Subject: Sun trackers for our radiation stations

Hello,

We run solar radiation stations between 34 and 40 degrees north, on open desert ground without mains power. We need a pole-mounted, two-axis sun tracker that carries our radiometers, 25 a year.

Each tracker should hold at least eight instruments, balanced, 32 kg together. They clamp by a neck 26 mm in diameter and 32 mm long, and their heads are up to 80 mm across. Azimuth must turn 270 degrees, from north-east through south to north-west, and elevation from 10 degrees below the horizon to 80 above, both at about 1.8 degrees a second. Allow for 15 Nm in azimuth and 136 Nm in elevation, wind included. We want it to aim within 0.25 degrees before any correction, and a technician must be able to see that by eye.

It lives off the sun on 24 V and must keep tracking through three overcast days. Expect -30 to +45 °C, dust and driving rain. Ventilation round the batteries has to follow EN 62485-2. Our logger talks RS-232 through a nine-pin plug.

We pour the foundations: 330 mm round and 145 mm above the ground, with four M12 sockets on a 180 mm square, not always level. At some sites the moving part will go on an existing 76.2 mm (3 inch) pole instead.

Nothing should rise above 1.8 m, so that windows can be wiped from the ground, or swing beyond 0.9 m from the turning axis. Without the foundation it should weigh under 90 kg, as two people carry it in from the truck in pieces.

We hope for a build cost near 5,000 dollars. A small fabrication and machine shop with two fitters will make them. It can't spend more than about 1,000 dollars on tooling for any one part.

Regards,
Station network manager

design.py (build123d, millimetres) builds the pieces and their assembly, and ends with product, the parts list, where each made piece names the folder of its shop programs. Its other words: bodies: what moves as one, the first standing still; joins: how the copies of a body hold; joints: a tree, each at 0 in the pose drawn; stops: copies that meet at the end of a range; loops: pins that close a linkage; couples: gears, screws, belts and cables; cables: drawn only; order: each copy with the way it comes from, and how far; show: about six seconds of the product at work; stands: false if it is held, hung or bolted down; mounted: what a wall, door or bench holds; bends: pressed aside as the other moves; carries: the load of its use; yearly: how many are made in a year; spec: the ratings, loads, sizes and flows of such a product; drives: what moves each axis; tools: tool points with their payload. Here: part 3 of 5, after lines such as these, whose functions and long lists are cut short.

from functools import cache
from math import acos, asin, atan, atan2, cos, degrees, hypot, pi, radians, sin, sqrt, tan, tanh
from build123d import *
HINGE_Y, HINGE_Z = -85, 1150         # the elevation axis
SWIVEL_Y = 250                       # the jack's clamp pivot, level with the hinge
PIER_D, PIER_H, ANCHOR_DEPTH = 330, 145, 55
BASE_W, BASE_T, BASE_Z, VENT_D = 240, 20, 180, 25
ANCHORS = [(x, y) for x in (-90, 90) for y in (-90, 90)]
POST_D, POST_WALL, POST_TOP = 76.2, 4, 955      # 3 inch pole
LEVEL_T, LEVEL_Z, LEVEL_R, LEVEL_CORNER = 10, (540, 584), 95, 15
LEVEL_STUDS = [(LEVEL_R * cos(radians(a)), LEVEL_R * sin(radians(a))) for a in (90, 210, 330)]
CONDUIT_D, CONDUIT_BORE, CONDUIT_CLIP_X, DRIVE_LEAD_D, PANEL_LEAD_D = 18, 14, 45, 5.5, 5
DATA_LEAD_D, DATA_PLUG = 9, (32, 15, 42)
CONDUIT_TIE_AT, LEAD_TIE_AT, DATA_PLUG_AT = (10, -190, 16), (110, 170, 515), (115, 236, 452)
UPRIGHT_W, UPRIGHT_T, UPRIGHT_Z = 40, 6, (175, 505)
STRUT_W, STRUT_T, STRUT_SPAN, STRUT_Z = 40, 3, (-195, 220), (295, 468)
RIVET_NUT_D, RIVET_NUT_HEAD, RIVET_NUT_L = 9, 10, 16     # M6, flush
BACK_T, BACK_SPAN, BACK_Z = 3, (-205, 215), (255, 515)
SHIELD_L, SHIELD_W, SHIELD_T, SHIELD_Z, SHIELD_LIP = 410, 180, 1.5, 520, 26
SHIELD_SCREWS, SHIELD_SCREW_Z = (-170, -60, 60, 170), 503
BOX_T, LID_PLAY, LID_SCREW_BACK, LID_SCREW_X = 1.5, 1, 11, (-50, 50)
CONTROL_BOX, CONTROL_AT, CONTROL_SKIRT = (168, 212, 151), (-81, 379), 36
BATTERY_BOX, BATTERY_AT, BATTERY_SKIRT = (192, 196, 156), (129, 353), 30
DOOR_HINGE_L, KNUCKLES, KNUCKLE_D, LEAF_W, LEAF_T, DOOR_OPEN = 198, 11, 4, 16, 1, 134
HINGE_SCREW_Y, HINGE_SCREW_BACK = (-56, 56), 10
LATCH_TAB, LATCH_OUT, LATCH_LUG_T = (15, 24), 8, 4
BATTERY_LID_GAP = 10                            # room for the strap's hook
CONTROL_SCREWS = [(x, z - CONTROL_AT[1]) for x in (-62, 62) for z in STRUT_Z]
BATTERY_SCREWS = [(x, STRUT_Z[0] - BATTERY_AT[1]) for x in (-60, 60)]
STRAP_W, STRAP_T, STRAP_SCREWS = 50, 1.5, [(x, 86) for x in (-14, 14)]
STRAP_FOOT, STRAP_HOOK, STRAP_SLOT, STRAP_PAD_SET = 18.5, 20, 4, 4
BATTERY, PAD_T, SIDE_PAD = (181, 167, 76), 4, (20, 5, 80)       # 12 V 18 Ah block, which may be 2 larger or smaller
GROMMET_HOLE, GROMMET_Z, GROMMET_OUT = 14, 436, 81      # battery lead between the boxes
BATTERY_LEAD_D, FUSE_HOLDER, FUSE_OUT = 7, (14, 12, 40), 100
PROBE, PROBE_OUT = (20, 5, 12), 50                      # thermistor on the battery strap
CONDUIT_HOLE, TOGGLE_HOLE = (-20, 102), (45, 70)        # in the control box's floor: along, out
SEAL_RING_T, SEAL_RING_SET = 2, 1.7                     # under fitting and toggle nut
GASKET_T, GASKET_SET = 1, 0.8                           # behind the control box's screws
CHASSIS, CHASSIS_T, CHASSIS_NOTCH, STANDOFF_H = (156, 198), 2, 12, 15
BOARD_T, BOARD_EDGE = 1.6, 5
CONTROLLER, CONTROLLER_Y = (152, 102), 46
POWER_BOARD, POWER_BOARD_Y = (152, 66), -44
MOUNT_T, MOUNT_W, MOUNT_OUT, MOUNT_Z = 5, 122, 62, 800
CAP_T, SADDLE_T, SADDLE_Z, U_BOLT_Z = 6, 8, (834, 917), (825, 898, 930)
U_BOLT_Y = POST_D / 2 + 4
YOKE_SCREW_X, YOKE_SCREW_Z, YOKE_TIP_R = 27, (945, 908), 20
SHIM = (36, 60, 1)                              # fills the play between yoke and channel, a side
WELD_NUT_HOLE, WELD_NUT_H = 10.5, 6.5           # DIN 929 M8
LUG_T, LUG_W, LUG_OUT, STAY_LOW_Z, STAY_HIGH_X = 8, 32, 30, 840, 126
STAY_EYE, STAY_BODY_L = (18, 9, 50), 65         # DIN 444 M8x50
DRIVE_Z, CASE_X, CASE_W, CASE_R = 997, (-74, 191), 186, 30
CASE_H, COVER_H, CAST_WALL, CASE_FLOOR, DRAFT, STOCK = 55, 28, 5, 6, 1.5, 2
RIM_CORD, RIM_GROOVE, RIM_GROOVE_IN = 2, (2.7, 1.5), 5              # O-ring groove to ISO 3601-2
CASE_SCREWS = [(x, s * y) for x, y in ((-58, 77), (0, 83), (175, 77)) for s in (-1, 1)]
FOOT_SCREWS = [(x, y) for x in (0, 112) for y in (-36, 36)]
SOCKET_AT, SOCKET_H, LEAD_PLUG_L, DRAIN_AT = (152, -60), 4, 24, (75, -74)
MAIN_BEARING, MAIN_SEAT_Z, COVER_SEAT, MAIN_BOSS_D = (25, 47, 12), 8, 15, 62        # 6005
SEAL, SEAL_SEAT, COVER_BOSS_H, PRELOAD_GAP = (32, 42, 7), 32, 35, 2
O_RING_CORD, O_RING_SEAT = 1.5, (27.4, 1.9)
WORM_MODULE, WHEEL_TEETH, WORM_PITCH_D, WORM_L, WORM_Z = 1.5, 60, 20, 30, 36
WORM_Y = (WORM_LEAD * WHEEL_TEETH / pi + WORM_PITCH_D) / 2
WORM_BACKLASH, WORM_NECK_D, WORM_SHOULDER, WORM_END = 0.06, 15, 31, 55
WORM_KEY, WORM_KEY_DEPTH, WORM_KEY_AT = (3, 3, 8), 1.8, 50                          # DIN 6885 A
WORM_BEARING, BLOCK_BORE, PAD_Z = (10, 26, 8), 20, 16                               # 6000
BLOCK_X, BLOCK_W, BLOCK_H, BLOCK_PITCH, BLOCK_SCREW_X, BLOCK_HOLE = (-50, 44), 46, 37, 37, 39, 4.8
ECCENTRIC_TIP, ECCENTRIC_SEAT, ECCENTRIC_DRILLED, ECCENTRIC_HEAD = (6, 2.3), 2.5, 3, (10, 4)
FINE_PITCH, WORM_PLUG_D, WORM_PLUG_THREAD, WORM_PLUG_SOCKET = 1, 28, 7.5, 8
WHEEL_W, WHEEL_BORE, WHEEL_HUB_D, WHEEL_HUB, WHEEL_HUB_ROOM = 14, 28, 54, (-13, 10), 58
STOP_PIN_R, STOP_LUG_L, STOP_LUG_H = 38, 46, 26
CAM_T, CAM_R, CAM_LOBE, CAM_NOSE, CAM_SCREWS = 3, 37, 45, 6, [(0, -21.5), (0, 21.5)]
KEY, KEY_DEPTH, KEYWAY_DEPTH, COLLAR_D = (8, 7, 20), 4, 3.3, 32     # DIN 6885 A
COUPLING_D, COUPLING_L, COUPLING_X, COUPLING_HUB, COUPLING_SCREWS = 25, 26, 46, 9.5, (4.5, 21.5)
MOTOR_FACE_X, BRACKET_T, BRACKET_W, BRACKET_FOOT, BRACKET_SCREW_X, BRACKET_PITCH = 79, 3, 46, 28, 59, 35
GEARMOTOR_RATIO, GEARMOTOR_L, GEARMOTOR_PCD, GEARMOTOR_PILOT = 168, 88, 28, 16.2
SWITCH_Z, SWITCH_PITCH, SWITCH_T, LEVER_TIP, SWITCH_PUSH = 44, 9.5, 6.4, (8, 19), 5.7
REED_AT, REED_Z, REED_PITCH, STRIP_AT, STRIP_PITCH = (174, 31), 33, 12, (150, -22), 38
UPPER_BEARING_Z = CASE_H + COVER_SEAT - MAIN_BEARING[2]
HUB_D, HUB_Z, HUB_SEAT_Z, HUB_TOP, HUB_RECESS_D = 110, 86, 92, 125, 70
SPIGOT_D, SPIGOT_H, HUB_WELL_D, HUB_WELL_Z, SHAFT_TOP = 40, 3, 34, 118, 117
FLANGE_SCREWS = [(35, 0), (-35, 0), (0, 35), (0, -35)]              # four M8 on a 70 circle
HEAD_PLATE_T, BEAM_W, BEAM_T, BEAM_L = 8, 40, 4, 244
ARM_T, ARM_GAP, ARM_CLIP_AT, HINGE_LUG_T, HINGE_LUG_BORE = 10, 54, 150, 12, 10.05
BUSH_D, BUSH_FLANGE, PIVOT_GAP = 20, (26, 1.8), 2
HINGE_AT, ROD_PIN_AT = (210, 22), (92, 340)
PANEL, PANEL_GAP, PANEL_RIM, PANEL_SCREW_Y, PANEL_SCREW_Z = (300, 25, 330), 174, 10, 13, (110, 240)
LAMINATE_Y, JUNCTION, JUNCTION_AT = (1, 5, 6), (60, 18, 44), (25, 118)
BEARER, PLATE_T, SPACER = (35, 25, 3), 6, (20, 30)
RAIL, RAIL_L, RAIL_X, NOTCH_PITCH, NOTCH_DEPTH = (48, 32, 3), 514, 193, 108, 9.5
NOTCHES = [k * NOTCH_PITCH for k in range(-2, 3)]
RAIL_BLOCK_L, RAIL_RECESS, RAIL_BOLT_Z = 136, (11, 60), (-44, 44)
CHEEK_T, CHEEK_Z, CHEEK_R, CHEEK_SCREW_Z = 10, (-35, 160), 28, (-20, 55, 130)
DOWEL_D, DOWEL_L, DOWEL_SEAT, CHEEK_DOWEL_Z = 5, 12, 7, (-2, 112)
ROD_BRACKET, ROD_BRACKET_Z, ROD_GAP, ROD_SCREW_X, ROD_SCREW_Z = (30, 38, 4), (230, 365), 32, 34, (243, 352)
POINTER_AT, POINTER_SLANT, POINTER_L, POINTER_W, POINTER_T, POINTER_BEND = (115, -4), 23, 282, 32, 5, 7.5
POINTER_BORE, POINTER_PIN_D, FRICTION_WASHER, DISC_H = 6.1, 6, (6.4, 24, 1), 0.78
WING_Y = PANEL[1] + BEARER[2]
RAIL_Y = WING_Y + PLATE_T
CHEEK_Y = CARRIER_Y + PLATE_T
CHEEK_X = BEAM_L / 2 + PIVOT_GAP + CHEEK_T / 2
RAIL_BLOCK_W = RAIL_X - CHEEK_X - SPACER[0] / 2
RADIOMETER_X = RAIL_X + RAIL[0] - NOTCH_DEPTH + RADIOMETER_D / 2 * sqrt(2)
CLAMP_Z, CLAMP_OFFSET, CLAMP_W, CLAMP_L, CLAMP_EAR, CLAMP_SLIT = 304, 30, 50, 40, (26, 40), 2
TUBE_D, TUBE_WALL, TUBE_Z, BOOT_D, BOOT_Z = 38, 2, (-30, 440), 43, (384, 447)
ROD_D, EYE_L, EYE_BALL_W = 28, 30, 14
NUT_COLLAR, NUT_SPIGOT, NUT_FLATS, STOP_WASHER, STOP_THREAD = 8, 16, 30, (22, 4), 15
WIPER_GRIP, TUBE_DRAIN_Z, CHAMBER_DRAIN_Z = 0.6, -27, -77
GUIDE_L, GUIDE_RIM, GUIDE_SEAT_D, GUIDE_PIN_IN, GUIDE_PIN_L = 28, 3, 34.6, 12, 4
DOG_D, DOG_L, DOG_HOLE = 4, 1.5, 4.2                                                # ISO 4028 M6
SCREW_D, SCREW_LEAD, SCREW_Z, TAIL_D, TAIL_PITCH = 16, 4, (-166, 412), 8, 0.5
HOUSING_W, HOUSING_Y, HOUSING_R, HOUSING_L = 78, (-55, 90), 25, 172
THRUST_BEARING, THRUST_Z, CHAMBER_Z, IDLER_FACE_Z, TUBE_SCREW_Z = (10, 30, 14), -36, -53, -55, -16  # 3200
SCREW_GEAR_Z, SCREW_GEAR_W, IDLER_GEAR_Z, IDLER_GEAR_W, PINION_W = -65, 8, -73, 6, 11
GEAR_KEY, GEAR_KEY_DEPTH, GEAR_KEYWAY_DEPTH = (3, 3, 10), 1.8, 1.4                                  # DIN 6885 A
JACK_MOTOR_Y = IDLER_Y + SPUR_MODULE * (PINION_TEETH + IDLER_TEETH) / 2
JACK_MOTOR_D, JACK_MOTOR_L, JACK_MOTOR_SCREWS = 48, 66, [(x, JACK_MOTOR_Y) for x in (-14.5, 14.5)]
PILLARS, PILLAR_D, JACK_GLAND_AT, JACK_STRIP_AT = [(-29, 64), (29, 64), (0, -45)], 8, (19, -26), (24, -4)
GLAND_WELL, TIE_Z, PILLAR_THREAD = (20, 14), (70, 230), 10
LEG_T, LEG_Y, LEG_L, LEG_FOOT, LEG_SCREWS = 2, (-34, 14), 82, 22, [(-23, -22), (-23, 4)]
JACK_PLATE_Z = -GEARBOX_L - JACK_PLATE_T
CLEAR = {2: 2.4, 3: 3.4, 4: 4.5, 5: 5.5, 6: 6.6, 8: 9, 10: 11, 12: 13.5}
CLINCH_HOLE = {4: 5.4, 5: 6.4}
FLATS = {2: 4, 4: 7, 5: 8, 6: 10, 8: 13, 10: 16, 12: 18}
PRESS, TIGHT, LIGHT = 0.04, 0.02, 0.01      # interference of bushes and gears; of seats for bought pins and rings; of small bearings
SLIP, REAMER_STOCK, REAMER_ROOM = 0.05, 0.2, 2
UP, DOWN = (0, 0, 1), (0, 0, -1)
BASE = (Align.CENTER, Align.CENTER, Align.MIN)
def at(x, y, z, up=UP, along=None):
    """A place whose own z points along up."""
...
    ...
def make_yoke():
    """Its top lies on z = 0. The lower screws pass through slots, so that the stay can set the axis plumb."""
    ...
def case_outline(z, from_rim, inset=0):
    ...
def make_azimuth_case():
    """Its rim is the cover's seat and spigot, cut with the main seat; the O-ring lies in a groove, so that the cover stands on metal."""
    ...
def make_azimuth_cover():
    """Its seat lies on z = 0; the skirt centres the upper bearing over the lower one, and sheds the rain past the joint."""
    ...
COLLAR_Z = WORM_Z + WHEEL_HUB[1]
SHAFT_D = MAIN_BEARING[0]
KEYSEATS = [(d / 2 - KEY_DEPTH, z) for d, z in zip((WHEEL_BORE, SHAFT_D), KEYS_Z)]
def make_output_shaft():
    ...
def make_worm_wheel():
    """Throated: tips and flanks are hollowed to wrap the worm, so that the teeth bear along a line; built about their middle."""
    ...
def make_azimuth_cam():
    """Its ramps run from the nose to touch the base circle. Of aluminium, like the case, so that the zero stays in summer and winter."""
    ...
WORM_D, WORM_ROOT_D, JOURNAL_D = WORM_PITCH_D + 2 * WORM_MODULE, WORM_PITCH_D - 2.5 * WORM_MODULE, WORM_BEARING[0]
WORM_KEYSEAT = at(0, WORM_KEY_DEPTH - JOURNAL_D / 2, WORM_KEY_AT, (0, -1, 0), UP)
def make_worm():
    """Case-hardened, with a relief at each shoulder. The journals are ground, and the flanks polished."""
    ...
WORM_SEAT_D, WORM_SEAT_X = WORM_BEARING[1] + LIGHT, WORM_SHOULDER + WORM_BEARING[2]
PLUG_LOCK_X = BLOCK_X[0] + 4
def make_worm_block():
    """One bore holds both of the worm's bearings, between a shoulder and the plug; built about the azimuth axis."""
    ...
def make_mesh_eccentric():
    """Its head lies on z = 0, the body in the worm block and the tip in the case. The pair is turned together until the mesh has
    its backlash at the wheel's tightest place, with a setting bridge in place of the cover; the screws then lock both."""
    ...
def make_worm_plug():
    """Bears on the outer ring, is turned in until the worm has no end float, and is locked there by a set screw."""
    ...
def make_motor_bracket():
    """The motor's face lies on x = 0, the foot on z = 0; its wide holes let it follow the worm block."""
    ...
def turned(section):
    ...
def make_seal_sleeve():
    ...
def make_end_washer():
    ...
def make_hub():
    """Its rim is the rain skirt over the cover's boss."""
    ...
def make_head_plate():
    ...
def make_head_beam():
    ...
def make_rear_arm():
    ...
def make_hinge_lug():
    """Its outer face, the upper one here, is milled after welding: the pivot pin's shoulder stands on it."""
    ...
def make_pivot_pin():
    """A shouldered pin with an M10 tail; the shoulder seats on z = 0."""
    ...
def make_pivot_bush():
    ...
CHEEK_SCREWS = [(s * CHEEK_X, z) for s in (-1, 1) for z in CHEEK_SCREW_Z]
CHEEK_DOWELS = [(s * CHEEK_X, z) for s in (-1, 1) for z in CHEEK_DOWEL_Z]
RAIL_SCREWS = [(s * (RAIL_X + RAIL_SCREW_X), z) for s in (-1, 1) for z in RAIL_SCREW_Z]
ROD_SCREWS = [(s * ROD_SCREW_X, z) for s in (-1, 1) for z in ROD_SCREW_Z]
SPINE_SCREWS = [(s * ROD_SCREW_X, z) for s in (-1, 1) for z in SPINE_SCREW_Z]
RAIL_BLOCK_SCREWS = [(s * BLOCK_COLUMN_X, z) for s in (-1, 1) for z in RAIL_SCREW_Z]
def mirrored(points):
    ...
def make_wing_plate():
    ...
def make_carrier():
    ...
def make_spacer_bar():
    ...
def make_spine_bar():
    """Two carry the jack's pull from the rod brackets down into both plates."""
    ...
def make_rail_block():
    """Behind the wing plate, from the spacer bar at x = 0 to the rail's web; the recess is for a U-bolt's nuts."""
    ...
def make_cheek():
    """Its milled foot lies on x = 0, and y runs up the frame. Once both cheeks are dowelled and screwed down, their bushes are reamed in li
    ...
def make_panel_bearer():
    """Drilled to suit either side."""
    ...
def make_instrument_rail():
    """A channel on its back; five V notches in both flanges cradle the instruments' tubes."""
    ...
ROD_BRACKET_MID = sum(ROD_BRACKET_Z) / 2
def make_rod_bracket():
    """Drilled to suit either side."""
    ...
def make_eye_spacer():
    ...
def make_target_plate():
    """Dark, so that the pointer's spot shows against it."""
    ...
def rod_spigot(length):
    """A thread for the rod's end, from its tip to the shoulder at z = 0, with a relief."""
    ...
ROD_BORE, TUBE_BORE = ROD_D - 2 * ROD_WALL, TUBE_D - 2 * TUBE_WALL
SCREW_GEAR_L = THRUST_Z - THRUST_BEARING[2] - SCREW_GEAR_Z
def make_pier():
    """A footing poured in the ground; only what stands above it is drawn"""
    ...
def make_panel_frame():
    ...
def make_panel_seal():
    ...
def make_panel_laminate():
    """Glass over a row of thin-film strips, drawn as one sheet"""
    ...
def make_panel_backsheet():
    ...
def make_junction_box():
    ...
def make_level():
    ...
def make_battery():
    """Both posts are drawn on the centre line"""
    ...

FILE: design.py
@cache
def u_bolt(d, grip, leg):
    """Round a tube of that diameter on the z axis, with its legs toward +x."""
    r = (grip + d) / 2
    with BuildPart() as bolt:
        with BuildLine():
            Line((leg, r), (0, r))
            ThreePointArc((0, r), (-r, 0), (0, -r))
            Line((0, -r), (leg, -r))
        with BuildSketch(Plane.YZ.offset(leg)):
            with Locations((r, 0)):
                Circle(d / 2)
        sweep()
    return bolt.part


@cache
def make_turnbuckle():
    """The hexagon body, tapped right and left hand."""
    return nut(8, STAY_BODY_L)


@cache
def make_stay_eye():
    """The eye lies on z = 0, and the shank runs along x."""
    d, w, length = STAY_EYE
    with BuildPart() as bolt:
        Cylinder(d / 2, w, align=BASE)
        with Locations(at(0, 0, w / 2, (1, 0, 0))):
            Cylinder(4, length, align=BASE)
        holes(8.1, w, [(0, 0, 0)], UP)
    return bolt.part


def leaf(knuckles, side):
    """One leaf of the door's hinge, with every other knuckle; the pin is the y axis."""
    pitch, r = DOOR_HINGE_L / KNUCKLES, KNUCKLE_D / 2
    places = [at(0, (k + 0.5) * pitch - DOOR_HINGE_L / 2, 0, (0, 1, 0)) for k in range(KNUCKLES)]
    with BuildPart() as piece:
        with Locations((side * (r - LEAF_T / 2), 0, -side * LEAF_W / 2)):
            Box(LEAF_T, DOOR_HINGE_L, LEAF_W)
        with Locations(*places[1 - knuckles::2]):
            Cylinder(r + 0.7, pitch + 0.2, mode=Mode.SUBTRACT)
        with Locations(*places[knuckles::2]):
            Cylinder(r, pitch - 0.2)
    return piece.part


@cache
def make_hinge_leaf():
    """On the box, with the pin."""
    with BuildPart() as piece:
        add(leaf(0, 1))
        Cylinder(KNUCKLE_D / 2 - LEAF_T, DOOR_HINGE_L, rotation=(90, 0, 0))
        holes(CLEAR[4], KNUCKLE_D, [(0, y, -HINGE_SCREW_BACK) for y in HINGE_SCREW_Y], (1, 0, 0))
    return piece.part


@cache
def make_door_leaf():
    with BuildPart() as piece:
        add(leaf(1, -1))
        Cylinder(KNUCKLE_D / 2 - LEAF_T + SLIP, DOOR_HINGE_L, rotation=(90, 0, 0), mode=Mode.SUBTRACT)
    return piece.part


@cache
def make_coupling():
    """An Oldham coupling, keyed to the worm; both hubs and the sliding disc are drawn as one"""
    worm, motor, hub = JOURNAL_D + TIGHT, 8 + TIGHT, COUPLING_HUB
    with BuildPart() as coupling:
        revolve(half_section([(worm + 1, 0), (COUPLING_D, 0), (COUPLING_D, hub), (COUPLING_D - 1, hub), (COUPLING_D - 1, COUPLING_L - hub), (COUPLING_D, COUPLING_L - hub), (COUPLING_D, COUPLING_L),
                              (motor + 1, COUPLING_L), (motor, COUPLING_L - 0.5), (motor, COUPLING_L - hub), (worm, COUPLING_L - hub), (worm, 0.5)]), Axis.Z)
        Box(WORM_KEY[0], JOURNAL_D / 2 + GEAR_KEYWAY_DEPTH, hub, align=(Align.CENTER, Align.MAX, Align.MIN), mode=Mode.SUBTRACT)
        holes(4, COUPLING_D / 2, [(0, -COUPLING_D / 2, z) for z in COUPLING_SCREWS], (0, 1, 0))
    return coupling.part


@cache
def make_case_socket():
    """The case's underside lies on z = 0; the plug goes over its keyed nose."""
    with BuildPart() as socket:
        revolve(half_section([(0, -10), (16, -10), (16, 0), (12, 0), (12, SOCKET_H + 9), (0, SOCKET_H + 9)]), Axis.Z)
        with BuildSketch():
            RegularPolygon(9.5, 6, major_radius=False)
        extrude(amount=SOCKET_H)
        holes(8.2, 8, [(0, 0, SOCKET_H + 9)])
        with Locations((4, 0, SOCKET_H + 1)):
            Box(1.6, 1.4, 8, align=BASE)
        holes(9, 3, [(0, 0, -10)], UP)
    return socket.part


@cache
def make_lead_plug():
    """Moulded onto the azimuth lead, and drawn with its coupling ring as one"""
    return turned([(12, 0), (17, 0), (18, 0.5), (18, 12), (15, 13), (9, LEAD_PLUG_L), (DRIVE_LEAD_D, LEAD_PLUG_L), (DRIVE_LEAD_D, LEAD_PLUG_L - 6), (0, LEAD_PLUG_L - 6), (0, 9), (12, 9)])


@cache
def make_gearmotor():
    """36 mm planetary gearbox and motor can; the face lies on z = 0, the body toward +z."""
    with BuildPart() as case:
        revolve(half_section([(8.1, -2), (16, -2), (16, 0), (36, 0), (36, 38), (35, 38), (35, GEARMOTOR_L - 2), (31, GEARMOTOR_L), (3.1, GEARMOTOR_L), (3.1, GEARMOTOR_L - 6), (23, GEARMOTOR_L - 6), (23, 36), (30, 36), (30, 12), (8.1, 12)]), Axis.Z)
        holes(3, 7, on(0, GEARMOTOR_SCREWS), UP)
    return case.part


@cache
def make_gearmotor_shaft():
    with BuildPart() as shaft:
        revolve(half_section([(0, -16.5), (7, -16.5), (8, -16), (8, 12.2), (29, 12.2), (29, 35), (8.3, 35), (8.3, 24), (0, 24)]), Axis.Z)
        with Locations((0, -5, -10)):
            Box(8, 3, 14, mode=Mode.SUBTRACT)
    return shaft.part


@cache
def make_gearmotor_rotor():
    return turned([(0, 24.2), (8, 24.2), (8, 43), (22, 43), (22, GEARMOTOR_L - 7), (3, GEARMOTOR_L - 7), (3, GEARMOTOR_L + 10), (0, GEARMOTOR_L + 10)])


@cache
def make_jack_motor():
    """The face lies on z = 0, the body toward +z."""
    with BuildPart() as case:
        revolve(half_section([(4.1, -3), (17.5, -3), (17.5, 0), (JACK_MOTOR_D, 0), (JACK_MOTOR_D, JACK_MOTOR_L - 2), (JACK_MOTOR_D - 4, JACK_MOTOR_L), (3.1, JACK_MOTOR_L), (3.1, JACK_MOTOR_L - 6), (34, JACK_MOTOR_L - 6), (34, 10), (4.1, 10)]), Axis.Z)
        holes(4, 8, on(0, [(x, 0) for x, _ in JACK_MOTOR_SCREWS]), UP)
    return case.part


@cache
def make_jack_rotor():
    return turned([(0, -19), (3.4, -19), (4, -18.5), (4, 10.2), (33, 10.2), (33, JACK_MOTOR_L - 6.2), (3, JACK_MOTOR_L - 6.2), (3, JACK_MOTOR_L + 12), (0, JACK_MOTOR_L + 12)])


@cache
def make_magnet_wheel():
    """Ferrite bears no press fit: it is slid on and glued."""
    return turned(ring_section(3 + SLIP, 20, 0, 6, 0.3))


@cache
def make_reed_switch():
    with BuildPart() as reed:
        Box(12, 22, 6, align=BASE)
        holes(3.2, 6, [(0, k * REED_PITCH / 2, 0) for k in (-1, 1)], UP)
    return reed.part


@cache
def make_limit_switch():
    """With three tags; the bypass diode is soldered across the outer two, and drawn as part of it"""
    with BuildPart() as switch:
        with Locations((0, 2.5, 0)):
            Box(20, 10, SWITCH_T, align=BASE)
        with Locations(*[(x, -4.5, SWITCH_T / 2) for x in (-8, 0, 8)]):
            Box(0.6, 4, 3)
        with Locations(at(0, -6.5, SWITCH_T / 2, (1, 0, 0))):
            Cylinder(0.6, 16.6)
            Cylinder(2, 8)
        holes(2.2, SWITCH_T, [(k * SWITCH_PITCH / 2, 0, 0) for k in (-1, 1)], UP)
        add(make_switch_lever(), mode=Mode.SUBTRACT)
    return switch.part


@cache
def make_switch_lever():
    """Its roller is drawn as a loop of the strip"""
    x, y = LEVER_TIP
    with BuildPart() as lever:
        extrude(folded(Plane.XY.offset(1.4), [(x + 2.4, y - 4.8), (x + 2.4, y - 1.6), (x + 0.8, y), (x - 0.8, y), (x - 2.4, y - 1.6), (x - 2.4, y - 4.8), (-8.5, 9), (-8.5, 3)], 0.3), SWITCH_T - 2.8)
    return lever.part


@cache
def make_terminal_strip():
    with BuildPart() as strip:
        Box(STRIP_PITCH + 8, 14, 4, align=BASE)
        Box(30, 14, 11, align=BASE)
        holes(3.2, 4, [(k * STRIP_PITCH / 2, 0, 0) for k in (-1, 1)], UP)
        holes(5, 3, [(x, 0, 11) for x in (-10.5, -3.5, 3.5, 10.5)])
    return strip.part


@cache
def make_lead_screw():
    """The Tr16x4 thread is drawn plain, and the nut is wound on, not slid"""
    seat, shoulder = THRUST_BEARING[0], THRUST_Z
    with BuildPart() as screw:
        revolve(half_section([(0, SCREW_Z[0]), (TAIL_D - 1, SCREW_Z[0]), (TAIL_D, SCREW_Z[0] + 0.5), (TAIL_D, SCREW_GEAR_Z + 1.5), (seat, SCREW_GEAR_Z + 1.5), (seat, shoulder),
                              (SCREW_D, shoulder), (SCREW_D, SCREW_Z[1] - 1), (SCREW_D - 2, SCREW_Z[1]), (0, SCREW_Z[1])]), Axis.Z)
        tapped(6, STOP_THREAD, [(0, 0, SCREW_Z[1])])
        extrude(rib(at(seat / 2 - GEAR_KEY_DEPTH, 0, SCREW_GEAR_Z + SCREW_GEAR_L / 2, (1, 0, 0), UP), GEAR_KEY[2], GEAR_KEY[0]), GEAR_KEY[1], mode=Mode.SUBTRACT)
    return screw.part


@cache
def make_screw_nut():
    """Its collar slides in the outer tube, and has flats for a spanner that also let the air pass; z = 0 is the rod's end."""
    spigot = [(d, -z) for d, z in rod_spigot(NUT_SPIGOT)[::-1]]
    with BuildPart() as nut:
        revolve(half_section([(SCREW_D + 0.2, -NUT_COLLAR), (TUBE_BORE - 1.4, -NUT_COLLAR), (TUBE_BORE - 0.4, 0.5 - NUT_COLLAR), (TUBE_BORE - 0.4, 0), *spigot, (SCREW_D + 0.2, NUT_SPIGOT)]), Axis.Z)
        Box(NUT_FLATS, TUBE_D, 2 * NUT_SPIGOT, mode=Mode.INTERSECT)
    return nut.part


@cache
def make_rod_end():
    with BuildPart() as eye:
        with Locations(at(0, 0, 0, (1, 0, 0))):
            Cylinder(14, 10.5)
        with Locations((0, 0, -48)):
            Cylinder(5, 36, align=BASE)
        Sphere(9.55, mode=Mode.SUBTRACT)
    return eye.part


@cache
def make_rod_end_ball():
    with BuildPart() as ball:
        Sphere(9.5)
        Box(30, 30, EYE_BALL_W, mode=Mode.INTERSECT)
        Cylinder(5.02, EYE_BALL_W, mode=Mode.SUBTRACT)
    return ball.part


@cache
def make_boot():
    """Drawn as moulded: the sleeve is stretched over the tube, and the lip over the rod."""
    length, seat = BOOT_Z[1] - BOOT_Z[0], TUBE_Z[1] + GUIDE_RIM - BOOT_Z[0]
    return turned([(TUBE_D - 2, 0), (BOOT_D, 0), (BOOT_D, length - 3), (BOOT_D - 6, length), (ROD_D - WIPER_GRIP, length), (ROD_D - WIPER_GRIP, length - 1), (ROD_D + 2, seat), (TUBE_D - 2, seat)])


@cache
def make_shaft_seal():
    bore, d, t = SEAL
    return turned([(d - 3, 0), (d - 0.6, 0), (d, 0.3), (d, t), (bore + 2, t), (bore, t - 3), (bore + 2, t - 5), (bore + 3, t - 2), (d - 3, t - 2)])


@cache
def make_grommet():
    return turned([(BATTERY_LEAD_D, -2), (16, -2), (16, 0), (GROMMET_HOLE, 0), (GROMMET_HOLE, BOX_T), (16, BOX_T), (14, BOX_T + 2), (BATTERY_LEAD_D, BOX_T + 2)])


@cache
def gland(d, flats, height, bore, throat=None):
    with BuildPart() as body:
        revolve(half_section([(0, -8), (d, -8), (d, 0), (flats - 3, 0), (flats - 3, 5.5), (flats + 2, 5.5), (flats + 2, height - 5), (flats - 3, height), (0, height)]), Axis.Z)
        with BuildSketch():
            RegularPolygon(flats / 2, 6, major_radius=False)
        extrude(amount=3.5)
        holes(bore, height - 8, [(0, 0, height)])
        holes(throat or bore, height + 8, [(0, 0, height)])
    return body.part


@cache
def make_toggle():
    """The panel's face lies on z = 0, the body below."""
    with BuildPart() as toggle:
        revolve(half_section([(0, -5), (12, -5), (12, 7), (4, 7), (5.5, 21), (0, 22)]), Axis.Z)
        with Locations((0, 0, -BOX_T - 9)):
            Box(28, 16, 18)
        with Locations(*[(x, 0, -BOX_T - 21) for x in (-10, 10)]):
            Box(0.8, 6.3, 7)
    return toggle.part


@cache
def p_clip(d):
    """Its tail lies on z = 0 with the screw on the z axis; the cable runs along x."""
    with BuildPart() as clip:
        with Locations(at(0, d / 2 + 7, d / 2 + 1, (1, 0, 0))):
            Cylinder(d / 2 + 1, 12)
        with Locations((0, -6, 0)):
            Box(12, d / 2 + 13, 2, align=(Align.CENTER, Align.MIN, Align.MIN))
        holes(d + 0.2, 12, [(-6, d / 2 + 7, d / 2 + 1)], (1, 0, 0))
        holes(CLEAR[5], 2, [(0, 0, 0)], UP)
    return clip.part


@cache
def make_cable_tie():
    """Round the jack's tube and the lead under it."""
    with BuildPart() as tie:
        for band, mode in ((1, Mode.ADD), (0, Mode.SUBTRACT)):
            with BuildSketch():
                Circle(TUBE_D / 2 + band)
                with Locations((0, -(TUBE_D + DRIVE_LEAD_D) / 2)):
                    Circle(DRIVE_LEAD_D / 2 + 0.2 + band)
            extrude(amount=2.4, both=True, mode=mode)
    return tie.part


@cache
def band(d):
    """A cable tie pulled tight round one lead on the z axis, with its head toward +x."""
    with BuildPart() as tie:
        with BuildSketch():
            Circle(d / 2 + 1.2)
            with Locations((d / 2 + 2, 0)):
                Rectangle(5, 6)
            Circle(d / 2 - 0.3, mode=Mode.SUBTRACT)
        extrude(amount=2.4, both=True)
    return tie.part


@cache
def make_data_plug():
    """The lead enters on z = 0; hood and shell are drawn as one"""
    w, t, length = DATA_PLUG
    with BuildPart() as plug:
        with BuildSketch(Plane.XZ):
            Polygon(*mirrored([(t / 2, 0), (w / 2, length / 2), (w / 2, length)]), align=None)
        extrude(amount=t / 2, both=True)
        fillet(plug.edges().filter_by(Axis.Y), 2)
        extrude(rounded(length, span(17), span(8.4), 2.5), 6)
        holes(DATA_LEAD_D, 8, [(0, 0, 0)], UP)
    return plug.part

# ---------------------------------------------------------------- standard parts
def shank(d, length):
    return [(0, -length), (d - 2 * min(0.12 * d, 0.6), -length), (d, min(0.12 * d, 0.6) - length), (d, 0)]


def screw(section, socket, top):
    with BuildPart() as piece:
        revolve(half_section(section), Axis.Z)
        with BuildSketch(Plane.XY.offset(top)):
            RegularPolygon(socket / 2, 6, major_radius=False)
        extrude(amount=-0.55 * socket, mode=Mode.SUBTRACT)
    return piece.part


@cache
def cap_screw(d, length):
    head, socket = {2: (3.8, 1.5), 3: (5.5, 2.5), 4: (7, 3), 5: (8.5, 4), 6: (10, 5), 8: (13, 6)}[d]
    return screw([*shank(d, length), (head, 0), (head, 0.9 * d), (0.9 * head, d), (0, d)], socket, d)


@cache
def button_screw(d, length):
    head, socket = {3: (5.7, 2), 4: (7.6, 2.5), 5: (9.5, 3), 6: (10.5, 4)}[d]
    return screw([*shank(d, length), (head, 0), (head, 0.08 * d), (0.9 * head, 0.22 * d), (0.45 * head, 0.55 * d), (0, 0.55 * d)], socket, 0.55 * d)


@cache
def sunk_screw(d, length):
    return screw([*shank(d, length)[:-1], (d, -0.62 * d), (2.24 * d, 0), (0, 0)], 2 * d / 3, 0)


@cache
def set_screw(d, length):
    return screw([*shank(d, length), (0, 0)], d / 2, 0)


@cache
def hex_bolt(d, length):
    with BuildPart() as bolt:
        revolve(half_section([*shank(d, length), (0, 0)]), Axis.Z)
        with BuildSketch():
            RegularPolygon(FLATS[d] / 2, 6, major_radius=False)
        extrude(amount={6: 4, 8: 5.3, 10: 6.4}[d])
    return bolt.part


@cache
def stud(d, length):
    return turned([*shank(d, length), (0, 0)])


@cache
def nut(d, height=None, collar=0, flats=None):
    height = height or {2: 1.6, 5: 4.7, 6: 5.2, 8: 6.8, 10: 8.4, 12: 10.8}[d]
    with BuildPart() as piece:
        with BuildSketch():
            RegularPolygon((flats or FLATS[d]) / 2, 6, major_radius=False)
        extrude(amount=height)
        if collar:
            with Locations((0, 0, height)):
                Cone(0.47 * FLATS[d], 0.4 * FLATS[d], collar, align=BASE)
        holes(d, height + collar, [(0, 0, 0)], UP)
    return piece.part


def lock_nut(d):
    return nut(d, None, 0.3 * d)


@cache
def washer(bore, d, t):
    return turned([(bore, 0), (d, 0), (d, t), (bore, t)])


@cache
def dowel(d, length):
    return turned([(0, 0), (0.8 * d, 0), (d, 0.1 * d), (d, length - 0.1 * d), (0.8 * d, length), (0, length)])


@cache
def key(w, h, length):
    with BuildPart() as piece:
        extrude(rib(Pos(), length, w), h)
    return piece.part


@cache
def clinch_nut(d):
    body = {4: 7.9, 5: 8.7}[d]
    return turned([(d, -0.9), (CLINCH_HOLE[d], -0.9), (CLINCH_HOLE[d], 0), (body, 0), (body, 2), (d, 2)])


@cache
def make_blind_nut():
    return turned([(4, -0.9), (CLINCH_HOLE[4], -0.9), (CLINCH_HOLE[4], 0), (7.9, 0), (7.9, 2.5), (6.4, 2.5), (6.4, 9), (0, 9), (0, 7), (4, 7)])


@cache
def make_rivet_nut():
    """As set: its bulge lies behind the strut's wall."""
    d, bulge = RIVET_NUT_D, RIVET_NUT_D + 2.5
    return turned([(7, 0), (RIVET_NUT_HEAD, 0), (d, (d - RIVET_NUT_HEAD) / 2), (d, -STRUT_T), (bulge, -STRUT_T), (bulge, -STRUT_T - 2), (d, -STRUT_T - 2), (d, -RIVET_NUT_L), (6, -RIVET_NUT_L), (6, -6), (7, -6)])


@cache
def make_weld_nut():
    with BuildPart() as piece:
        add(nut(8, WELD_NUT_H, 0, 14))
        revolve(half_section([(8, -0.9), (WELD_NUT_HOLE - 0.1, -0.9), (WELD_NUT_HOLE - 0.1, 0), (8, 0)]), Axis.Z)
    return piece.part


@cache
def make_tube_screw():
    return screw([(0, -12), (DOG_D, -12), (DOG_D, DOG_L - 12), (5, DOG_L - 12), (6, DOG_L - 11.5), (6, 0), (0, 0)], 3, 0)


@cache
def make_disc_spring():
    """As fitted, three quarters flattened; the outer edge is the higher."""
    return turned([(6.2, 0), (12.5, DISC_H - 0.7), (12.5, DISC_H), (6.2, 0.7)])


@cache
def make_preload_spring():
    """Three waves, 3.8 high when free."""
    t, rise = 0.4, (PRELOAD_GAP + 0.2 - 0.4) / 2
    with BuildPart() as spring:
        rims = [Edge.make_spline([Vector(d / 2, 0, rise * (1 + cos(radians(3 * a)))).rotate(Axis.Z, a) for a in range(0, 360, 10)], periodic=True) for d in (40, 46.5)]
        extrude(Face.make_surface_from_curves(*rims), t, dir=UP)
    return spring.part


@cache
def o_ring(bore, cord):
    with BuildPart() as ring:
        Torus((bore + cord) / 2, cord / 2)
    return ring.part


@cache
def make_fuse_holder():
    with BuildPart() as holder:
        Box(*FUSE_HOLDER, align=(Align.CENTER, Align.MIN, Align.MIN))
        fillet(holder.edges().filter_by(Axis.Y), 2)
    return holder.part


@cache
def make_battery_probe():
    with BuildPart() as probe:
        Box(*PROBE, align=(Align.CENTER, Align.MIN, Align.MIN))
        fillet(probe.edges().filter_by(Axis.Y), 2)
    return probe.part


@cache
def make_cover_o_ring():
    """As it lies in the case's groove."""
    track = case_outline(0, 0, RIM_GROOVE_IN).wire()
    with BuildPart() as ring:
        with BuildSketch(Plane(track @ 0, z_dir=track % 0)):
            Circle(RIM_CORD / 2)
        sweep(path=track)
    return ring.part


def raceway(bore, d, w, play=0):
    land, crest = bore + 0.28 * (d - bore) + play, bore + 0.38 * (d - bore) + play
    return [(land, 0), (land, 0.25 * w - play / 4), (crest, 0.4 * w - play / 4), (crest, 0.6 * w + play / 4), (land, 0.75 * w + play / 4), (land, w)]


def inner_ring(bore, d, w):
    return turned([(bore + 0.6, w), (bore, w - 0.3), (bore, 0.3), (bore + 0.6, 0), *raceway(bore, d, w)])


def outer_ring(bore, d, w):
    return turned([(d - 0.6, w), (d, w - 0.3), (d, 0.3), (d - 0.6, 0), *raceway(bore, d, w, 0.06)])


# ---------------------------------------------------------------- places that several copies share
X, Y = Vector(1, 0, 0), Vector(0, 1, 0)
PLUS_X, MINUS_X, PLUS_Y, MINUS_Y = (1, 0, 0), (-1, 0, 0), (0, 1, 0), (0, -1, 0)
SIDES = (1, -1)
CONTROL_LID = CONTROL * at(0, 0, DOOR_Z, DOWN)
DOOR_HINGE, LATCH = CONTROL * Pos(*DOOR_AXIS), CONTROL * Pos(LATCH_X, 0, LATCH_Z)
HINGE_PLACES, LID_PLACES = [CONTROL * at(*p, MINUS_X) for p in HINGE_SCREWS], [STORE * at(*p, PLUS_Y) for p in LID_SCREWS]
CONDUIT_FITTING = CONTROL * at(CONDUIT_HOLE[0], -CONTROL_BOX[1] / 2, CONDUIT_HOLE[1], MINUS_Y)
TOGGLE = CONTROL * at(TOGGLE_HOLE[0], -CONTROL_BOX[1] / 2, TOGGLE_HOLE[1], MINUS_Y)
GROMMETS = [WALL * at(CONTROL_AT[0] + CONTROL_BOX[0] / 2, GROMMET_Z, BACK_T + GROMMET_OUT, MINUS_X), WALL * at(BATTERY_AT[0] - BATTERY_BOX[0] / 2, GROMMET_Z, BACK_T + GROMMET_OUT, PLUS_X)]
CONDUIT_CLIP = STAND * at(CONDUIT_CLIP_X, -LEVEL_R / 2 - LEVEL_CORNER, LEVEL_Z[0] + LEVEL_T / 2, MINUS_Y)
CONDUIT_TIE = STAND * at(*CONDUIT_TIE_AT, MINUS_X, MINUS_Y)
LEAD_TIE, DATA_END = (STAND * at(*p, (0, 1, -1)) for p in (LEAD_TIE_AT, DATA_PLUG_AT))
ARM_CLIP = HEAD * at(ARM_GAP / 2 + ARM_T, BEAM_W / 2 + ARM_CLIP_AT, 0, PLUS_X, MINUS_Y)
STAY = at(*STAY_ENDS[0], PLUS_Y, tuple((STAY_ENDS[1] - STAY_ENDS[0]).normalized()))
STAY_EYES = [STAY, STAY * Pos(STAY_L, 0, 0) * Rot(0, 0, 180)]
CASE_SOCKET = DRIVE * at(*SOCKET_AT, 0, DOWN)
GEARMOTOR = WORM * Pos(0, 0, MOTOR_FACE_X)
JACK_MOTOR = JACK * at(0, JACK_MOTOR_Y, JACK_PLATE_Z, DOWN)
JACK_GLAND = JACK * at(*JACK_GLAND_AT, GLAND_WELL[1] - HOUSING_L, DOWN)
MAIN_BEARINGS = [DRIVE * Pos(0, 0, z) for z in (MAIN_SEAT_Z, UPPER_BEARING_Z)]
WORM_BEARINGS = [DRIVE * at(s * WORM_SHOULDER, WORM_Y, WORM_Z, (s, 0, 0), (0, s, 0)) for s in (-1, 1)]
THRUST = JACK * Pos(0, 0, THRUST_Z - THRUST_BEARING[2])
PIVOTS = [HEAD * at(s * x, y, 0, (s, 0, 0)) for x, y in ((BEAM_L / 2, HINGE_Y), (CLAMP_W / 2, SWIVEL_Y)) for s in SIDES]
JUNCTIONS = [p * Pos(JUNCTION_AT[0], LAMINATE_Y[2], JUNCTION_AT[1]) for p in PANELS]
BOX_NUTS = [frame * Pos(x, y, -back) for frame, back, points in ((CONTROL, BACK_T + GASKET_SET, CONTROL_SCREWS), (STORE, BACK_T, BATTERY_SCREWS)) for x, y in points]
FUSE = STORE * Pos(0, BATTERY_TOP + STRAP_T, FUSE_OUT)
BATTERY_PROBE = STORE * Pos(0, BATTERY_TOP + STRAP_T, PROBE_OUT)
GUIDE_PINS = [JACK * Rot(0, 0, a) * at(TUBE_D / 2 - GUIDE_PIN_L, 0, TUBE_Z[1] - GUIDE_PIN_IN, PLUS_X) for a in range(0, 360, 90)]
DISCS = POINTER * Pos(0, 0, POINTER_T + FRICTION_WASHER[2] + 1.6)
RADIOMETER = TILT * at(RADIOMETER_X, RAIL_Y, NOTCHES[0], MINUS_Y)
POST_BOLT_L, METER_BOLT_L = MOUNT_OUT + 12, RADIOMETER_X - RAIL_X + 10


def facing_sun(x, y, z):
    return TILT * at(x, y, z, MINUS_Y)


if __name__ == "__main__":
    assembly = Compound(children=[
        STAND * make_pier(),  # Pier-1
        *[STAND * Pos(x, y, PIER_H - ANCHOR_DEPTH + 130) * stud(12, 130) for x, y in ANCHORS],  # Anchor stud
        *[STAND * at(x, y, z, way) * washer(13, 24, 2.5) for z, way in ((BASE_Z, DOWN), (BASE_Z + BASE_T, UP)) for x, y in ANCHORS],  # Anchor washer
        *[STAND * at(x, y, z, way) * nut(12) for z, way in ((BASE_Z - 2.5, DOWN), (BASE_Z + BASE_T + 2.5, UP)) for x, y in ANCHORS],  # Anchor nut
        STAND * Pos(0, 0, BASE_Z) * make_base_plate(),  # Base plate-1
        STAND * Pos(0, 0, BASE_Z + BASE_T) * make_lower_post(),  # Lower post-1
        *[STAND * Pos(0, 0, z) * make_levelling_plate() for z in LEVEL_Z],  # Levelling plate
        STAND * Pos(0, 0, LEVEL_Z[1] + LEVEL_T) * make_upper_post(),  # Upper post-1
        *[STAND * Pos(x, y, LEVEL_Z[0] + 67) * stud(10, 80) for x, y in LEVEL_STUDS],  # Levelling stud
        *[STAND * at(x, y, z + dz, way) * nut(10) for z in LEVEL_Z for dz, way in ((0, DOWN), (LEVEL_T, UP)) for x, y in LEVEL_STUDS],  # Levelling nut
        *[STAND * Rot(0, 0, a) * Pos(-BASE_W / 2 - UPRIGHT_T, -BASE_W / 2 - UPRIGHT_T, UPRIGHT_Z[0]) * make_upright() for a in (90, 180)],  # Upright
        *[WALL * Pos(0, z, -STRUT_W / 2) * make_box_strut() for z in STRUT_Z],  # Box strut
        *[p * make_rivet_nut() for p in BOX_NUTS],  # Rivet nut
        CONDUIT_CLIP * p_clip(CONDUIT_D),  # Conduit clip-1
        CONDUIT_TIE * band(CONDUIT_D),  # Conduit tie-1
        LEAD_TIE * band(DATA_LEAD_D),  # Lead tie-1
        DATA_END * make_data_plug(),  # Data plug-1
        ARM_CLIP * p_clip(PANEL_LEAD_D),  # Cable clip-1
        *[p * Pos(0, 0, 2) * button_screw(5, 10) for p in (CONDUIT_CLIP, ARM_CLIP)],  # Clip screw

        WALL * make_back_plate(),  # Back plate-1
        WALL * at(0, SHIELD_Z, 0, PLUS_Y, UP) * make_sun_shield(),  # Sun shield-1
        *[WALL * at(x, SHIELD_SCREW_Z, -SHIELD_T, DOWN) * button_screw(4, 8) for x in SHIELD_SCREWS],  # Shield screw
        *[WALL * Pos(x, SHIELD_SCREW_Z, BACK_T) * clinch_nut(4) for x in SHIELD_SCREWS],  # Shield nut
        *[STORE * at(x, y, -BACK_T, DOWN) * clinch_nut(5) for x, y in STRAP_SCREWS],  # Strap nut
        *[CONTROL * Pos(x, y, -(GASKET_T + GASKET_SET) / 2) * washer(6, 18, GASKET_T) for x, y in CONTROL_SCREWS],  # Box seal
        CONTROL * make_control_box(),  # Control box-1
        CONTROL_LID * make_control_lid(),  # Control lid-1
        CONTROL_LID * Pos(0, 0, BOX_T) * make_window(),  # Window-1
        CONTROL_LID * Pos(0, 0, BOX_T) * make_lid_gasket(),  # Lid gasket-1
        DOOR_HINGE * make_hinge_leaf(),  # Hinge leaf-1
        DOOR_HINGE * make_door_leaf(),  # Door leaf-1
        CONTROL * Pos(CONTROL_BOX[0] / 2, 0, LATCH_Z - LATCH_LUG_T) * make_latch_lug(),  # Latch lug-1
        LATCH * Pos(0, 0, BOX_T) * button_screw(4, 8),  # Latch screw-1
        CONTROL * Pos(0, 0, BOX_T) * make_chassis_plate(),  # Chassis plate-1
        *[CONTROL * Pos(x, y, BOX_T) * washer(3, 4.2, STANDOFF_H) for x, y in STANDOFFS],  # Standoff
        BOARDS * Pos(0, CONTROLLER_Y, 0) * make_controller_board(),  # Controller board-1
        BOARDS * Pos(0, POWER_BOARD_Y, 0) * make_power_board(),  # Power board-1
        *[BOARDS * Pos(x, y, BOARD_T) * cap_screw(3, 8) for x, y in STANDOFFS],  # Board screw
        *[CONTROL * Pos(x, y, BOX_T + CHASSIS_T) * button_screw(6, 20) for x, y in CONTROL_SCREWS],  # Box screw
        *[STORE * Pos(x, y, BOX_T) * button_screw(6, 20) for x, y in BATTERY_SCREWS],  # Box screw
        CONDUIT_FITTING * Pos(0, 0, (SEAL_RING_SET - SEAL_RING_T) / 2) * washer(19.8, 26, SEAL_RING_T),  # Fitting seal-1
        CONDUIT_FITTING * Pos(0, 0, SEAL_RING_SET) * gland(20, 26, 28, CONDUIT_D + 0.2, CONDUIT_BORE),  # Conduit fitting-1
        CONDUIT_FITTING * at(0, 0, -BOX_T, DOWN) * nut(20, 4, 0, 26),  # Fitting nut-1
        TOGGLE * make_toggle(),  # Power toggle-1
        TOGGLE * Pos(0, 0, (SEAL_RING_SET - SEAL_RING_T) / 2) * washer(11.8, 18, SEAL_RING_T),  # Toggle seal-1
        TOGGLE * Pos(0, 0, SEAL_RING_SET) * nut(12, 2.5, 0, 17),  # Toggle nut-1
        *[p * make_grommet() for p in GROMMETS],  # Grommet
        STORE * make_battery_box(),  # Battery box-1
        STORE * at(0, -LID_PLAY, BATTERY_BOX[2] + BATTERY_LID_GAP + BOX_T, DOWN) * make_battery_lid(),  # Battery lid-1
        STORE * Pos(0, -10, BOX_T) * make_battery_pad(),  # Battery pad-1
        STORE * at(0, BATTERY_Y - PAD_T, 78, PLUS_Y) * make_battery_pad(),  # Battery pad-2
        *[STORE * at(s * (BATTERY_BOX[0] / 2 - BOX_T), -10, BOX_T + PAD_T + k * BATTERY[2], (-s, 0, 0)) * make_side_pad() for s in SIDES for k in (0.5, 1.5)],  # Side pad
        *[STORE * Pos(0, BATTERY_Y, BOX_T + PAD_T + 2 * k * BATTERY[2]) * Rot(0, 180 * k, 0) * make_battery() for k in (0, 1)],  # Battery
        STORE * Pos(0, BATTERY_TOP, BOX_T) * make_battery_strap(),  # Battery strap-1
        STORE * at(0, BATTERY_TOP - STRAP_HOOK / 2 - 2, BOX_T + STRAP_REACH, DOWN) * make_strap_pad(),  # Strap pad-1
        FUSE * make_fuse_holder(),  # Fuse holder-1
        BATTERY_PROBE * make_battery_probe(),  # Battery probe-1
        *[STORE * Pos(x, y, BOX_T + STRAP_T) * button_screw(5, 8) for x, y in STRAP_SCREWS],  # Strap screw
        *[p * at(0, 0, -BOX_T, DOWN) * make_blind_nut() for p in HINGE_PLACES],  # Blind nut
        *[p * Pos(0, 0, LEAF_T) * button_screw(4, 8) for p in HINGE_PLACES],  # Lid screw
        *[p * at(0, 0, -BOX_T, DOWN) * clinch_nut(4) for p in LID_PLACES],  # Clinch nut
        *[p * Pos(0, 0, BOX_T) * button_screw(4, 6) for p in LID_PLACES],  # Battery lid screw

        Pos(0, 0, MOUNT_Z) * make_mount_channel(),  # Mount channel-1
        Pos(0, 0, POST_TOP) * make_mount_cap(),  # Mount cap-1
        *[Pos(0, 0, z) * make_saddle() for z in SADDLE_Z],  # Saddle
        *[Pos(0, 0, z) * u_bolt(8, POST_D, POST_BOLT_L) for z in U_BOLT_Z],  # Post U-bolt
        *[at(MOUNT_OUT, s * U_BOLT_Y, z, PLUS_X) * lock_nut(8) for z in U_BOLT_Z for s in SIDES],  # U-bolt nut
        at(MOUNT_OUT, -LUG_T / 2, STAY_LOW_Z, PLUS_Y, PLUS_X) * make_stay_lug(),  # Stay lug-1
        at(0, -LUG_T / 2, DRIVE_Z - MOUNT_T, PLUS_Y, PLUS_X) * make_yoke_rib(),  # Yoke rib-1
        STAY * at((STAY_L - STAY_BODY_L) / 2, 0, STAY_EYE[1] / 2, PLUS_X) * make_turnbuckle(),  # Turnbuckle-1
        STAY_EYES[0] * make_stay_eye(),  # Stay eye-1
        STAY_EYES[1] * make_stay_eye(),  # Left stay eye-1
        STAY_EYES[0] * at((STAY_L - STAY_BODY_L) / 2, 0, STAY_EYE[1] / 2, MINUS_X) * nut(8, 4),  # Stay lock nut-1
        STAY_EYES[1] * at((STAY_L - STAY_BODY_L) / 2, 0, STAY_EYE[1] / 2, MINUS_X) * nut(8, 4),  # Left lock nut-1
        *[p * Pos(0, 0, STAY_EYE[1]) * hex_bolt(8, 30) for p in STAY_EYES],  # Stay bolt
        *[STAY * at(x, 0, -LUG_T, DOWN) * lock_nut(8) for x in (0, STAY_L)],  # Stay nut
        Pos(0, 0, DRIVE_Z) * make_yoke(),  # Yoke-1
        *[at(YOKE_SCREW_X, s * MOUNT_W / 2, sum(YOKE_SCREW_Z) / 2, (0, s, 0)) * make_yoke_shim() for s in SIDES],  # Yoke shim
        *[at(YOKE_SCREW_X, s * (MOUNT_W / 2 + SHIM[2] + MOUNT_T), z, (0, s, 0)) * hex_bolt(8, 20) for s in SIDES for z in YOKE_SCREW_Z],  # Yoke screw
        *[at(YOKE_SCREW_X, s * (MOUNT_W / 2 - MOUNT_T), z, (0, -s, 0)) * make_weld_nut() for s in SIDES for z in YOKE_SCREW_Z],  # Weld nut
        *[DRIVE * at(x, y, -MOUNT_T, DOWN) * hex_bolt(8, 20) for x, y in FOOT_SCREWS],  # Foot screw

        DRIVE * make_azimuth_case(),  # Azimuth case-1
        DRIVE * Pos(0, 0, CASE_H - RIM_GROOVE[1] / 2) * make_cover_o_ring(),  # Cover O-ring-1
        DRIVE * Pos(0, 0, CASE_H) * make_azimuth_cover(),  # Azimuth cover-1
        *[DRIVE * at(x, y, 0, DOWN) * cap_screw(5, 65) for x, y in CASE_SCREWS],  # Case screw
        *[p * outer_ring(*MAIN_BEARING) for p in MAIN_BEARINGS],  # Main bearing outer
        *[p * inner_ring(*MAIN_BEARING) for p in MAIN_BEARINGS],  # Main bearing inner
        DRIVE * Pos(0, 0, CASE_H + COVER_SEAT - 0.1) * make_preload_spring(),  # Preload spring-1
        DRIVE * Pos(0, 0, CASE_H + SEAL_SEAT - SEAL[2]) * make_shaft_seal(),  # Shaft seal-1
        DRIVE * make_output_shaft(),  # Output shaft-1
        *[DRIVE * at(floor, 0, z, PLUS_X, UP) * key(*KEY) for floor, z in KEYSEATS],  # Shaft key
        DRIVE * Pos(0, 0, WORM_Z) * make_worm_wheel(),  # Worm wheel-1
        DRIVE * at(WHEEL_BORE / 2 - KEY_DEPTH + KEY[1] + 8, 0, WORM_Z + (WHEEL_HUB[0] - WHEEL_W / 2) / 2, PLUS_X) * set_screw(4, 8),  # Wheel set screw-1
        DRIVE * Pos(-STOP_PIN_R, 0, WORM_Z + WHEEL_W / 2 - 20) * dowel(6, 20),  # Stop pin-1
        DRIVE * Pos(0, 0, COLLAR_Z) * make_azimuth_cam(),  # Azimuth cam-1
        *[DRIVE * Pos(x, y, COLLAR_Z + CAM_T) * button_screw(4, 10) for x, y in CAM_SCREWS],  # Cam screw
        DRIVE * Pos(0, 0, CASE_H + COVER_SEAT) * make_seal_sleeve(),  # Seal sleeve-1
        DRIVE * Pos(0, 0, CASE_H + COVER_SEAT + O_RING_SEAT[1] / 2) * o_ring(SHAFT_D, O_RING_CORD),  # Sleeve O-ring-1
        DRIVE * make_hub(),  # Hub-1
        DRIVE * Pos(0, 0, HUB_WELL_Z) * make_end_washer(),  # End washer-1
        DRIVE * Pos(0, 0, HUB_WELL_Z + 4) * cap_screw(8, 20),  # End screw-1
        WORM * make_worm(),  # Worm-1
        WORM * WORM_KEYSEAT * key(*WORM_KEY),  # Worm key-1
        DRIVE * make_worm_block(),  # Worm block-1
        WORM * at(0, 0, -WORM_SEAT_X, DOWN) * make_worm_plug(),  # Worm plug-1
        DRIVE * at(PLUG_LOCK_X, WORM_Y + WORM_PLUG_D / 2 + 8, WORM_Z, PLUS_Y) * set_screw(4, 8),  # Plug set screw-1
        *[DRIVE * Pos(x, y, PAD_Z + BLOCK_H) * make_mesh_eccentric() for x, y in ECCENTRICS],  # Mesh eccentric
        *[DRIVE * Pos(x, y, PAD_Z + BLOCK_H + ECCENTRIC_HEAD[1]) * cap_screw(4, 50) for x, y in ECCENTRIC_SCREWS],  # Eccentric screw
        *[p * outer_ring(*WORM_BEARING) for p in WORM_BEARINGS],  # Worm bearing outer
        *[p * inner_ring(*WORM_BEARING) for p in WORM_BEARINGS],  # Worm bearing inner
        *[DRIVE * Pos(x, y, PAD_Z + BLOCK_H) * cap_screw(4, 45) for x, y in BLOCK_SCREWS],  # Block screw
        WORM * Pos(0, 0, COUPLING_X) * make_coupling(),  # Coupling-1
        *[WORM * at(0, -r - 6, COUPLING_X + z, MINUS_Y) * set_screw(4, 6) for r, z in zip((JOURNAL_D / 2 - WORM_KEY_DEPTH + WORM_KEY[1], 3.5), COUPLING_SCREWS)],  # Coupling screw
        DRIVE * Pos(MOTOR_FACE_X, WORM_Y, PAD_Z) * make_motor_bracket(),  # Motor bracket-1
        *[DRIVE * Pos(x, y, PAD_Z + BRACKET_T) * cap_screw(4, 12) for x, y in BRACKET_SCREWS],  # Bracket screw
        GEARMOTOR * make_gearmotor(),  # Gearmotor-1
        GEARMOTOR * make_gearmotor_shaft(),  # Gearmotor shaft-1
        GEARMOTOR * make_gearmotor_rotor(),  # Gearmotor rotor-1
        *[GEARMOTOR * at(x, y, -BRACKET_T, DOWN) * cap_screw(3, 8) for x, y in GEARMOTOR_SCREWS],  # Gearmotor screw
        GEARMOTOR * Pos(0, 0, GEARMOTOR_L + 4) * make_magnet_wheel(),  # Magnet wheel-1
        JACK_MOTOR * Pos(0, 0, JACK_MOTOR_L + 6) * make_magnet_wheel(),  # Magnet wheel-2
        *[p * make_reed_switch() for p in REEDS],  # Reed switch
        *[p * Pos(0, k * REED_PITCH / 2, 6) * cap_screw(3, 10) for p in REEDS for k in SIDES],  # Reed screw
        *[p * make_limit_switch() for p in SWITCHES],  # Limit switch
        *[p * make_switch_lever() for p in SWITCHES],  # Switch lever
        *[p * Pos(x, 0, SWITCH_T) * cap_screw(2, 12) for p in SWITCH_SEATS for x in span(SWITCH_PITCH)],  # Switch screw
        *[p * at(x, 0, -LEG_T, DOWN) * nut(2) for p in SWITCH_SEATS[2:] for x in span(SWITCH_PITCH)],  # Switch nut
        *[p * make_terminal_strip() for p in STRIPS],  # Terminal strip
        *[p * Pos(k * STRIP_PITCH / 2, 0, 4) * cap_screw(3, 8) for p in STRIPS for k in SIDES],  # Strip screw

        CASE_SOCKET * make_case_socket(),  # Case socket-1
        CASE_SOCKET * Pos(0, 0, SOCKET_H) * make_lead_plug(),  # Lead plug-1

        DRIVE * Pos(0, 0, HUB_TOP) * make_head_plate(),  # Head plate-1
        HEAD * make_head_beam(),  # Head beam-1
        *[HEAD * at(x, BEAM_W / 2, 0, PLUS_X, PLUS_Y) * make_rear_arm() for x in (ARM_GAP / 2, -ARM_GAP / 2 - ARM_T)],  # Rear arm
        *[HEAD * at(s * (BEAM_L / 2 - HINGE_LUG_T), -BEAM_W / 2, 0, (s, 0, 0), MINUS_Y) * make_hinge_lug() for s in SIDES],  # Hinge lug
        *[DRIVE * Pos(x, y, HUB_TOP + HEAD_PLATE_T + (BEAM_T if x else 0)) * cap_screw(8, 25) for x, y in FLANGE_SCREWS],  # Flange screw
        HEAD * Pos(0, 0, BEAM_W / 2) * make_level(),  # Bubble level-1
        *[p * make_pivot_pin() for p in PIVOTS],  # Pivot pin
        *[p * Pos(0, 0, PIVOT_GAP - BUSH_FLANGE[1]) * make_pivot_bush() for p in PIVOTS],  # Pivot bush
        *[p * at(0, 0, -HINGE_LUG_T, DOWN) * lock_nut(10) for p in PIVOTS[:2]],  # Pivot nut

        *[TILT * at(s * CHEEK_X - CHEEK_T / 2, CHEEK_Y, 0, PLUS_X, PLUS_Y) * make_cheek() for s in SIDES],  # Cheek
        *[facing_sun(-x, CHEEK_Y + DOWEL_SEAT, z) * dowel(DOWEL_D, DOWEL_L) for x, z in CHEEK_DOWELS],  # Cheek dowel
        facing_sun(0, CHEEK_Y, 0) * make_carrier(),  # Carrier-1
        *[TILT * Pos(s * CHEEK_X, RAIL_Y + SPACER[1] / 2, 0) * make_spacer_bar() for s in SIDES],  # Spacer bar
        *[TILT * Pos(s * ROD_SCREW_X, RAIL_Y + SPACER[1] / 2, 0) * make_spine_bar() for s in SIDES],  # Spine bar
        *[facing_sun(x, WING_Y, z) * sunk_screw(6, 50) for x, z in SPINE_SCREWS],  # Spine screw
        *[TILT * at(x, CHEEK_Y, z, PLUS_Y) * lock_nut(6) for x, z in SPINE_SCREWS],  # Spine nut
        *[TILT * at(s * (RAIL_X - RAIL_BLOCK_W), RAIL_Y + SPACER[1] / 2, 0, (0, 0, s), (s, 0, 0)) * make_rail_block() for s in SIDES],  # Rail block
        *[facing_sun(x, WING_Y, z) * button_screw(5, 16) for x, z in RAIL_BLOCK_SCREWS],  # Rail block screw
        *[TILT * at(s * (RAIL_X + RAIL[2]), RAIL_Y + RAIL[1] / 2, z, (s, 0, 0)) * cap_screw(6, 70) for s in SIDES for z in RAIL_BOLT_Z],  # Rail bolt
        facing_sun(0, RAIL_Y, 0) * make_wing_plate(),  # Wing plate-1
        *[TILT * at(s * (PANEL[0] / 2 + BEARER[2]), WING_Y, 0, (0, 0, s), (-s, 0, 0)) * make_panel_bearer() for s in SIDES],  # Panel bearer
        *[facing_sun(x, PANEL[1], z) * cap_screw(6, 60) for x, z in CHEEK_SCREWS],  # Cheek screw
        *[TILT * at(s * RAIL_X, RAIL_Y + RAIL[1] / 2, 0, (s, 0, 0), (0, 0, -s)) * make_instrument_rail() for s in SIDES],  # Instrument rail
        *[facing_sun(x, WING_Y, z) * button_screw(5, 16) for x, z in RAIL_SCREWS],  # Rail screw
        *[TILT * at(x, RAIL_Y + RAIL[2], z, PLUS_Y, UP) * lock_nut(5) for x, z in RAIL_SCREWS],  # Rail nut
        *[TILT * at(s * ROD_GAP / 2, CHEEK_Y, ROD_BRACKET_MID, (0, 0, s), (s, 0, 0)) * make_rod_bracket() for s in SIDES],  # Rod bracket
        *[facing_sun(x, RAIL_Y, z) * button_screw(6, 50) for x, z in ROD_SCREWS],  # Rod bracket screw
        *[TILT * at(x, CHEEK_Y + ROD_BRACKET[2], z, PLUS_Y) * lock_nut(6) for x, z in ROD_SCREWS],  # Rod bracket nut
        *[TILT * at(s * EYE_BALL_W / 2, *ROD_PIN_AT, (s, 0, 0)) * make_eye_spacer() for s in SIDES],  # Eye spacer
        TILT * at(ROD_GAP / 2 + ROD_BRACKET[2], *ROD_PIN_AT, PLUS_X) * hex_bolt(10, 55),  # Eye bolt-1
        TILT * at(-ROD_GAP / 2 - ROD_BRACKET[2], *ROD_PIN_AT, MINUS_X) * lock_nut(10),  # Eye nut-1
        *[p * make_panel_frame() for p in PANELS],  # Panel frame
        *[p * make_panel_seal() for p in PANELS],  # Panel seal
        *[p * make_panel_laminate() for p in PANELS],  # Panel laminate
        *[p * make_panel_backsheet() for p in PANELS],  # Panel backsheet
        *[p * make_junction_box() for p in JUNCTIONS],  # Junction box
        *[TILT * at(s * (PANEL[0] / 2 + BEARER[2]), PANEL_SCREW_Y, k * z, (s, 0, 0)) * button_screw(5, 10) for s in SIDES for k in SIDES for z in PANEL_SCREW_Z],  # Panel screw
        facing_sun(0, WING_Y, 0) * make_target_plate(),  # Target plate-1
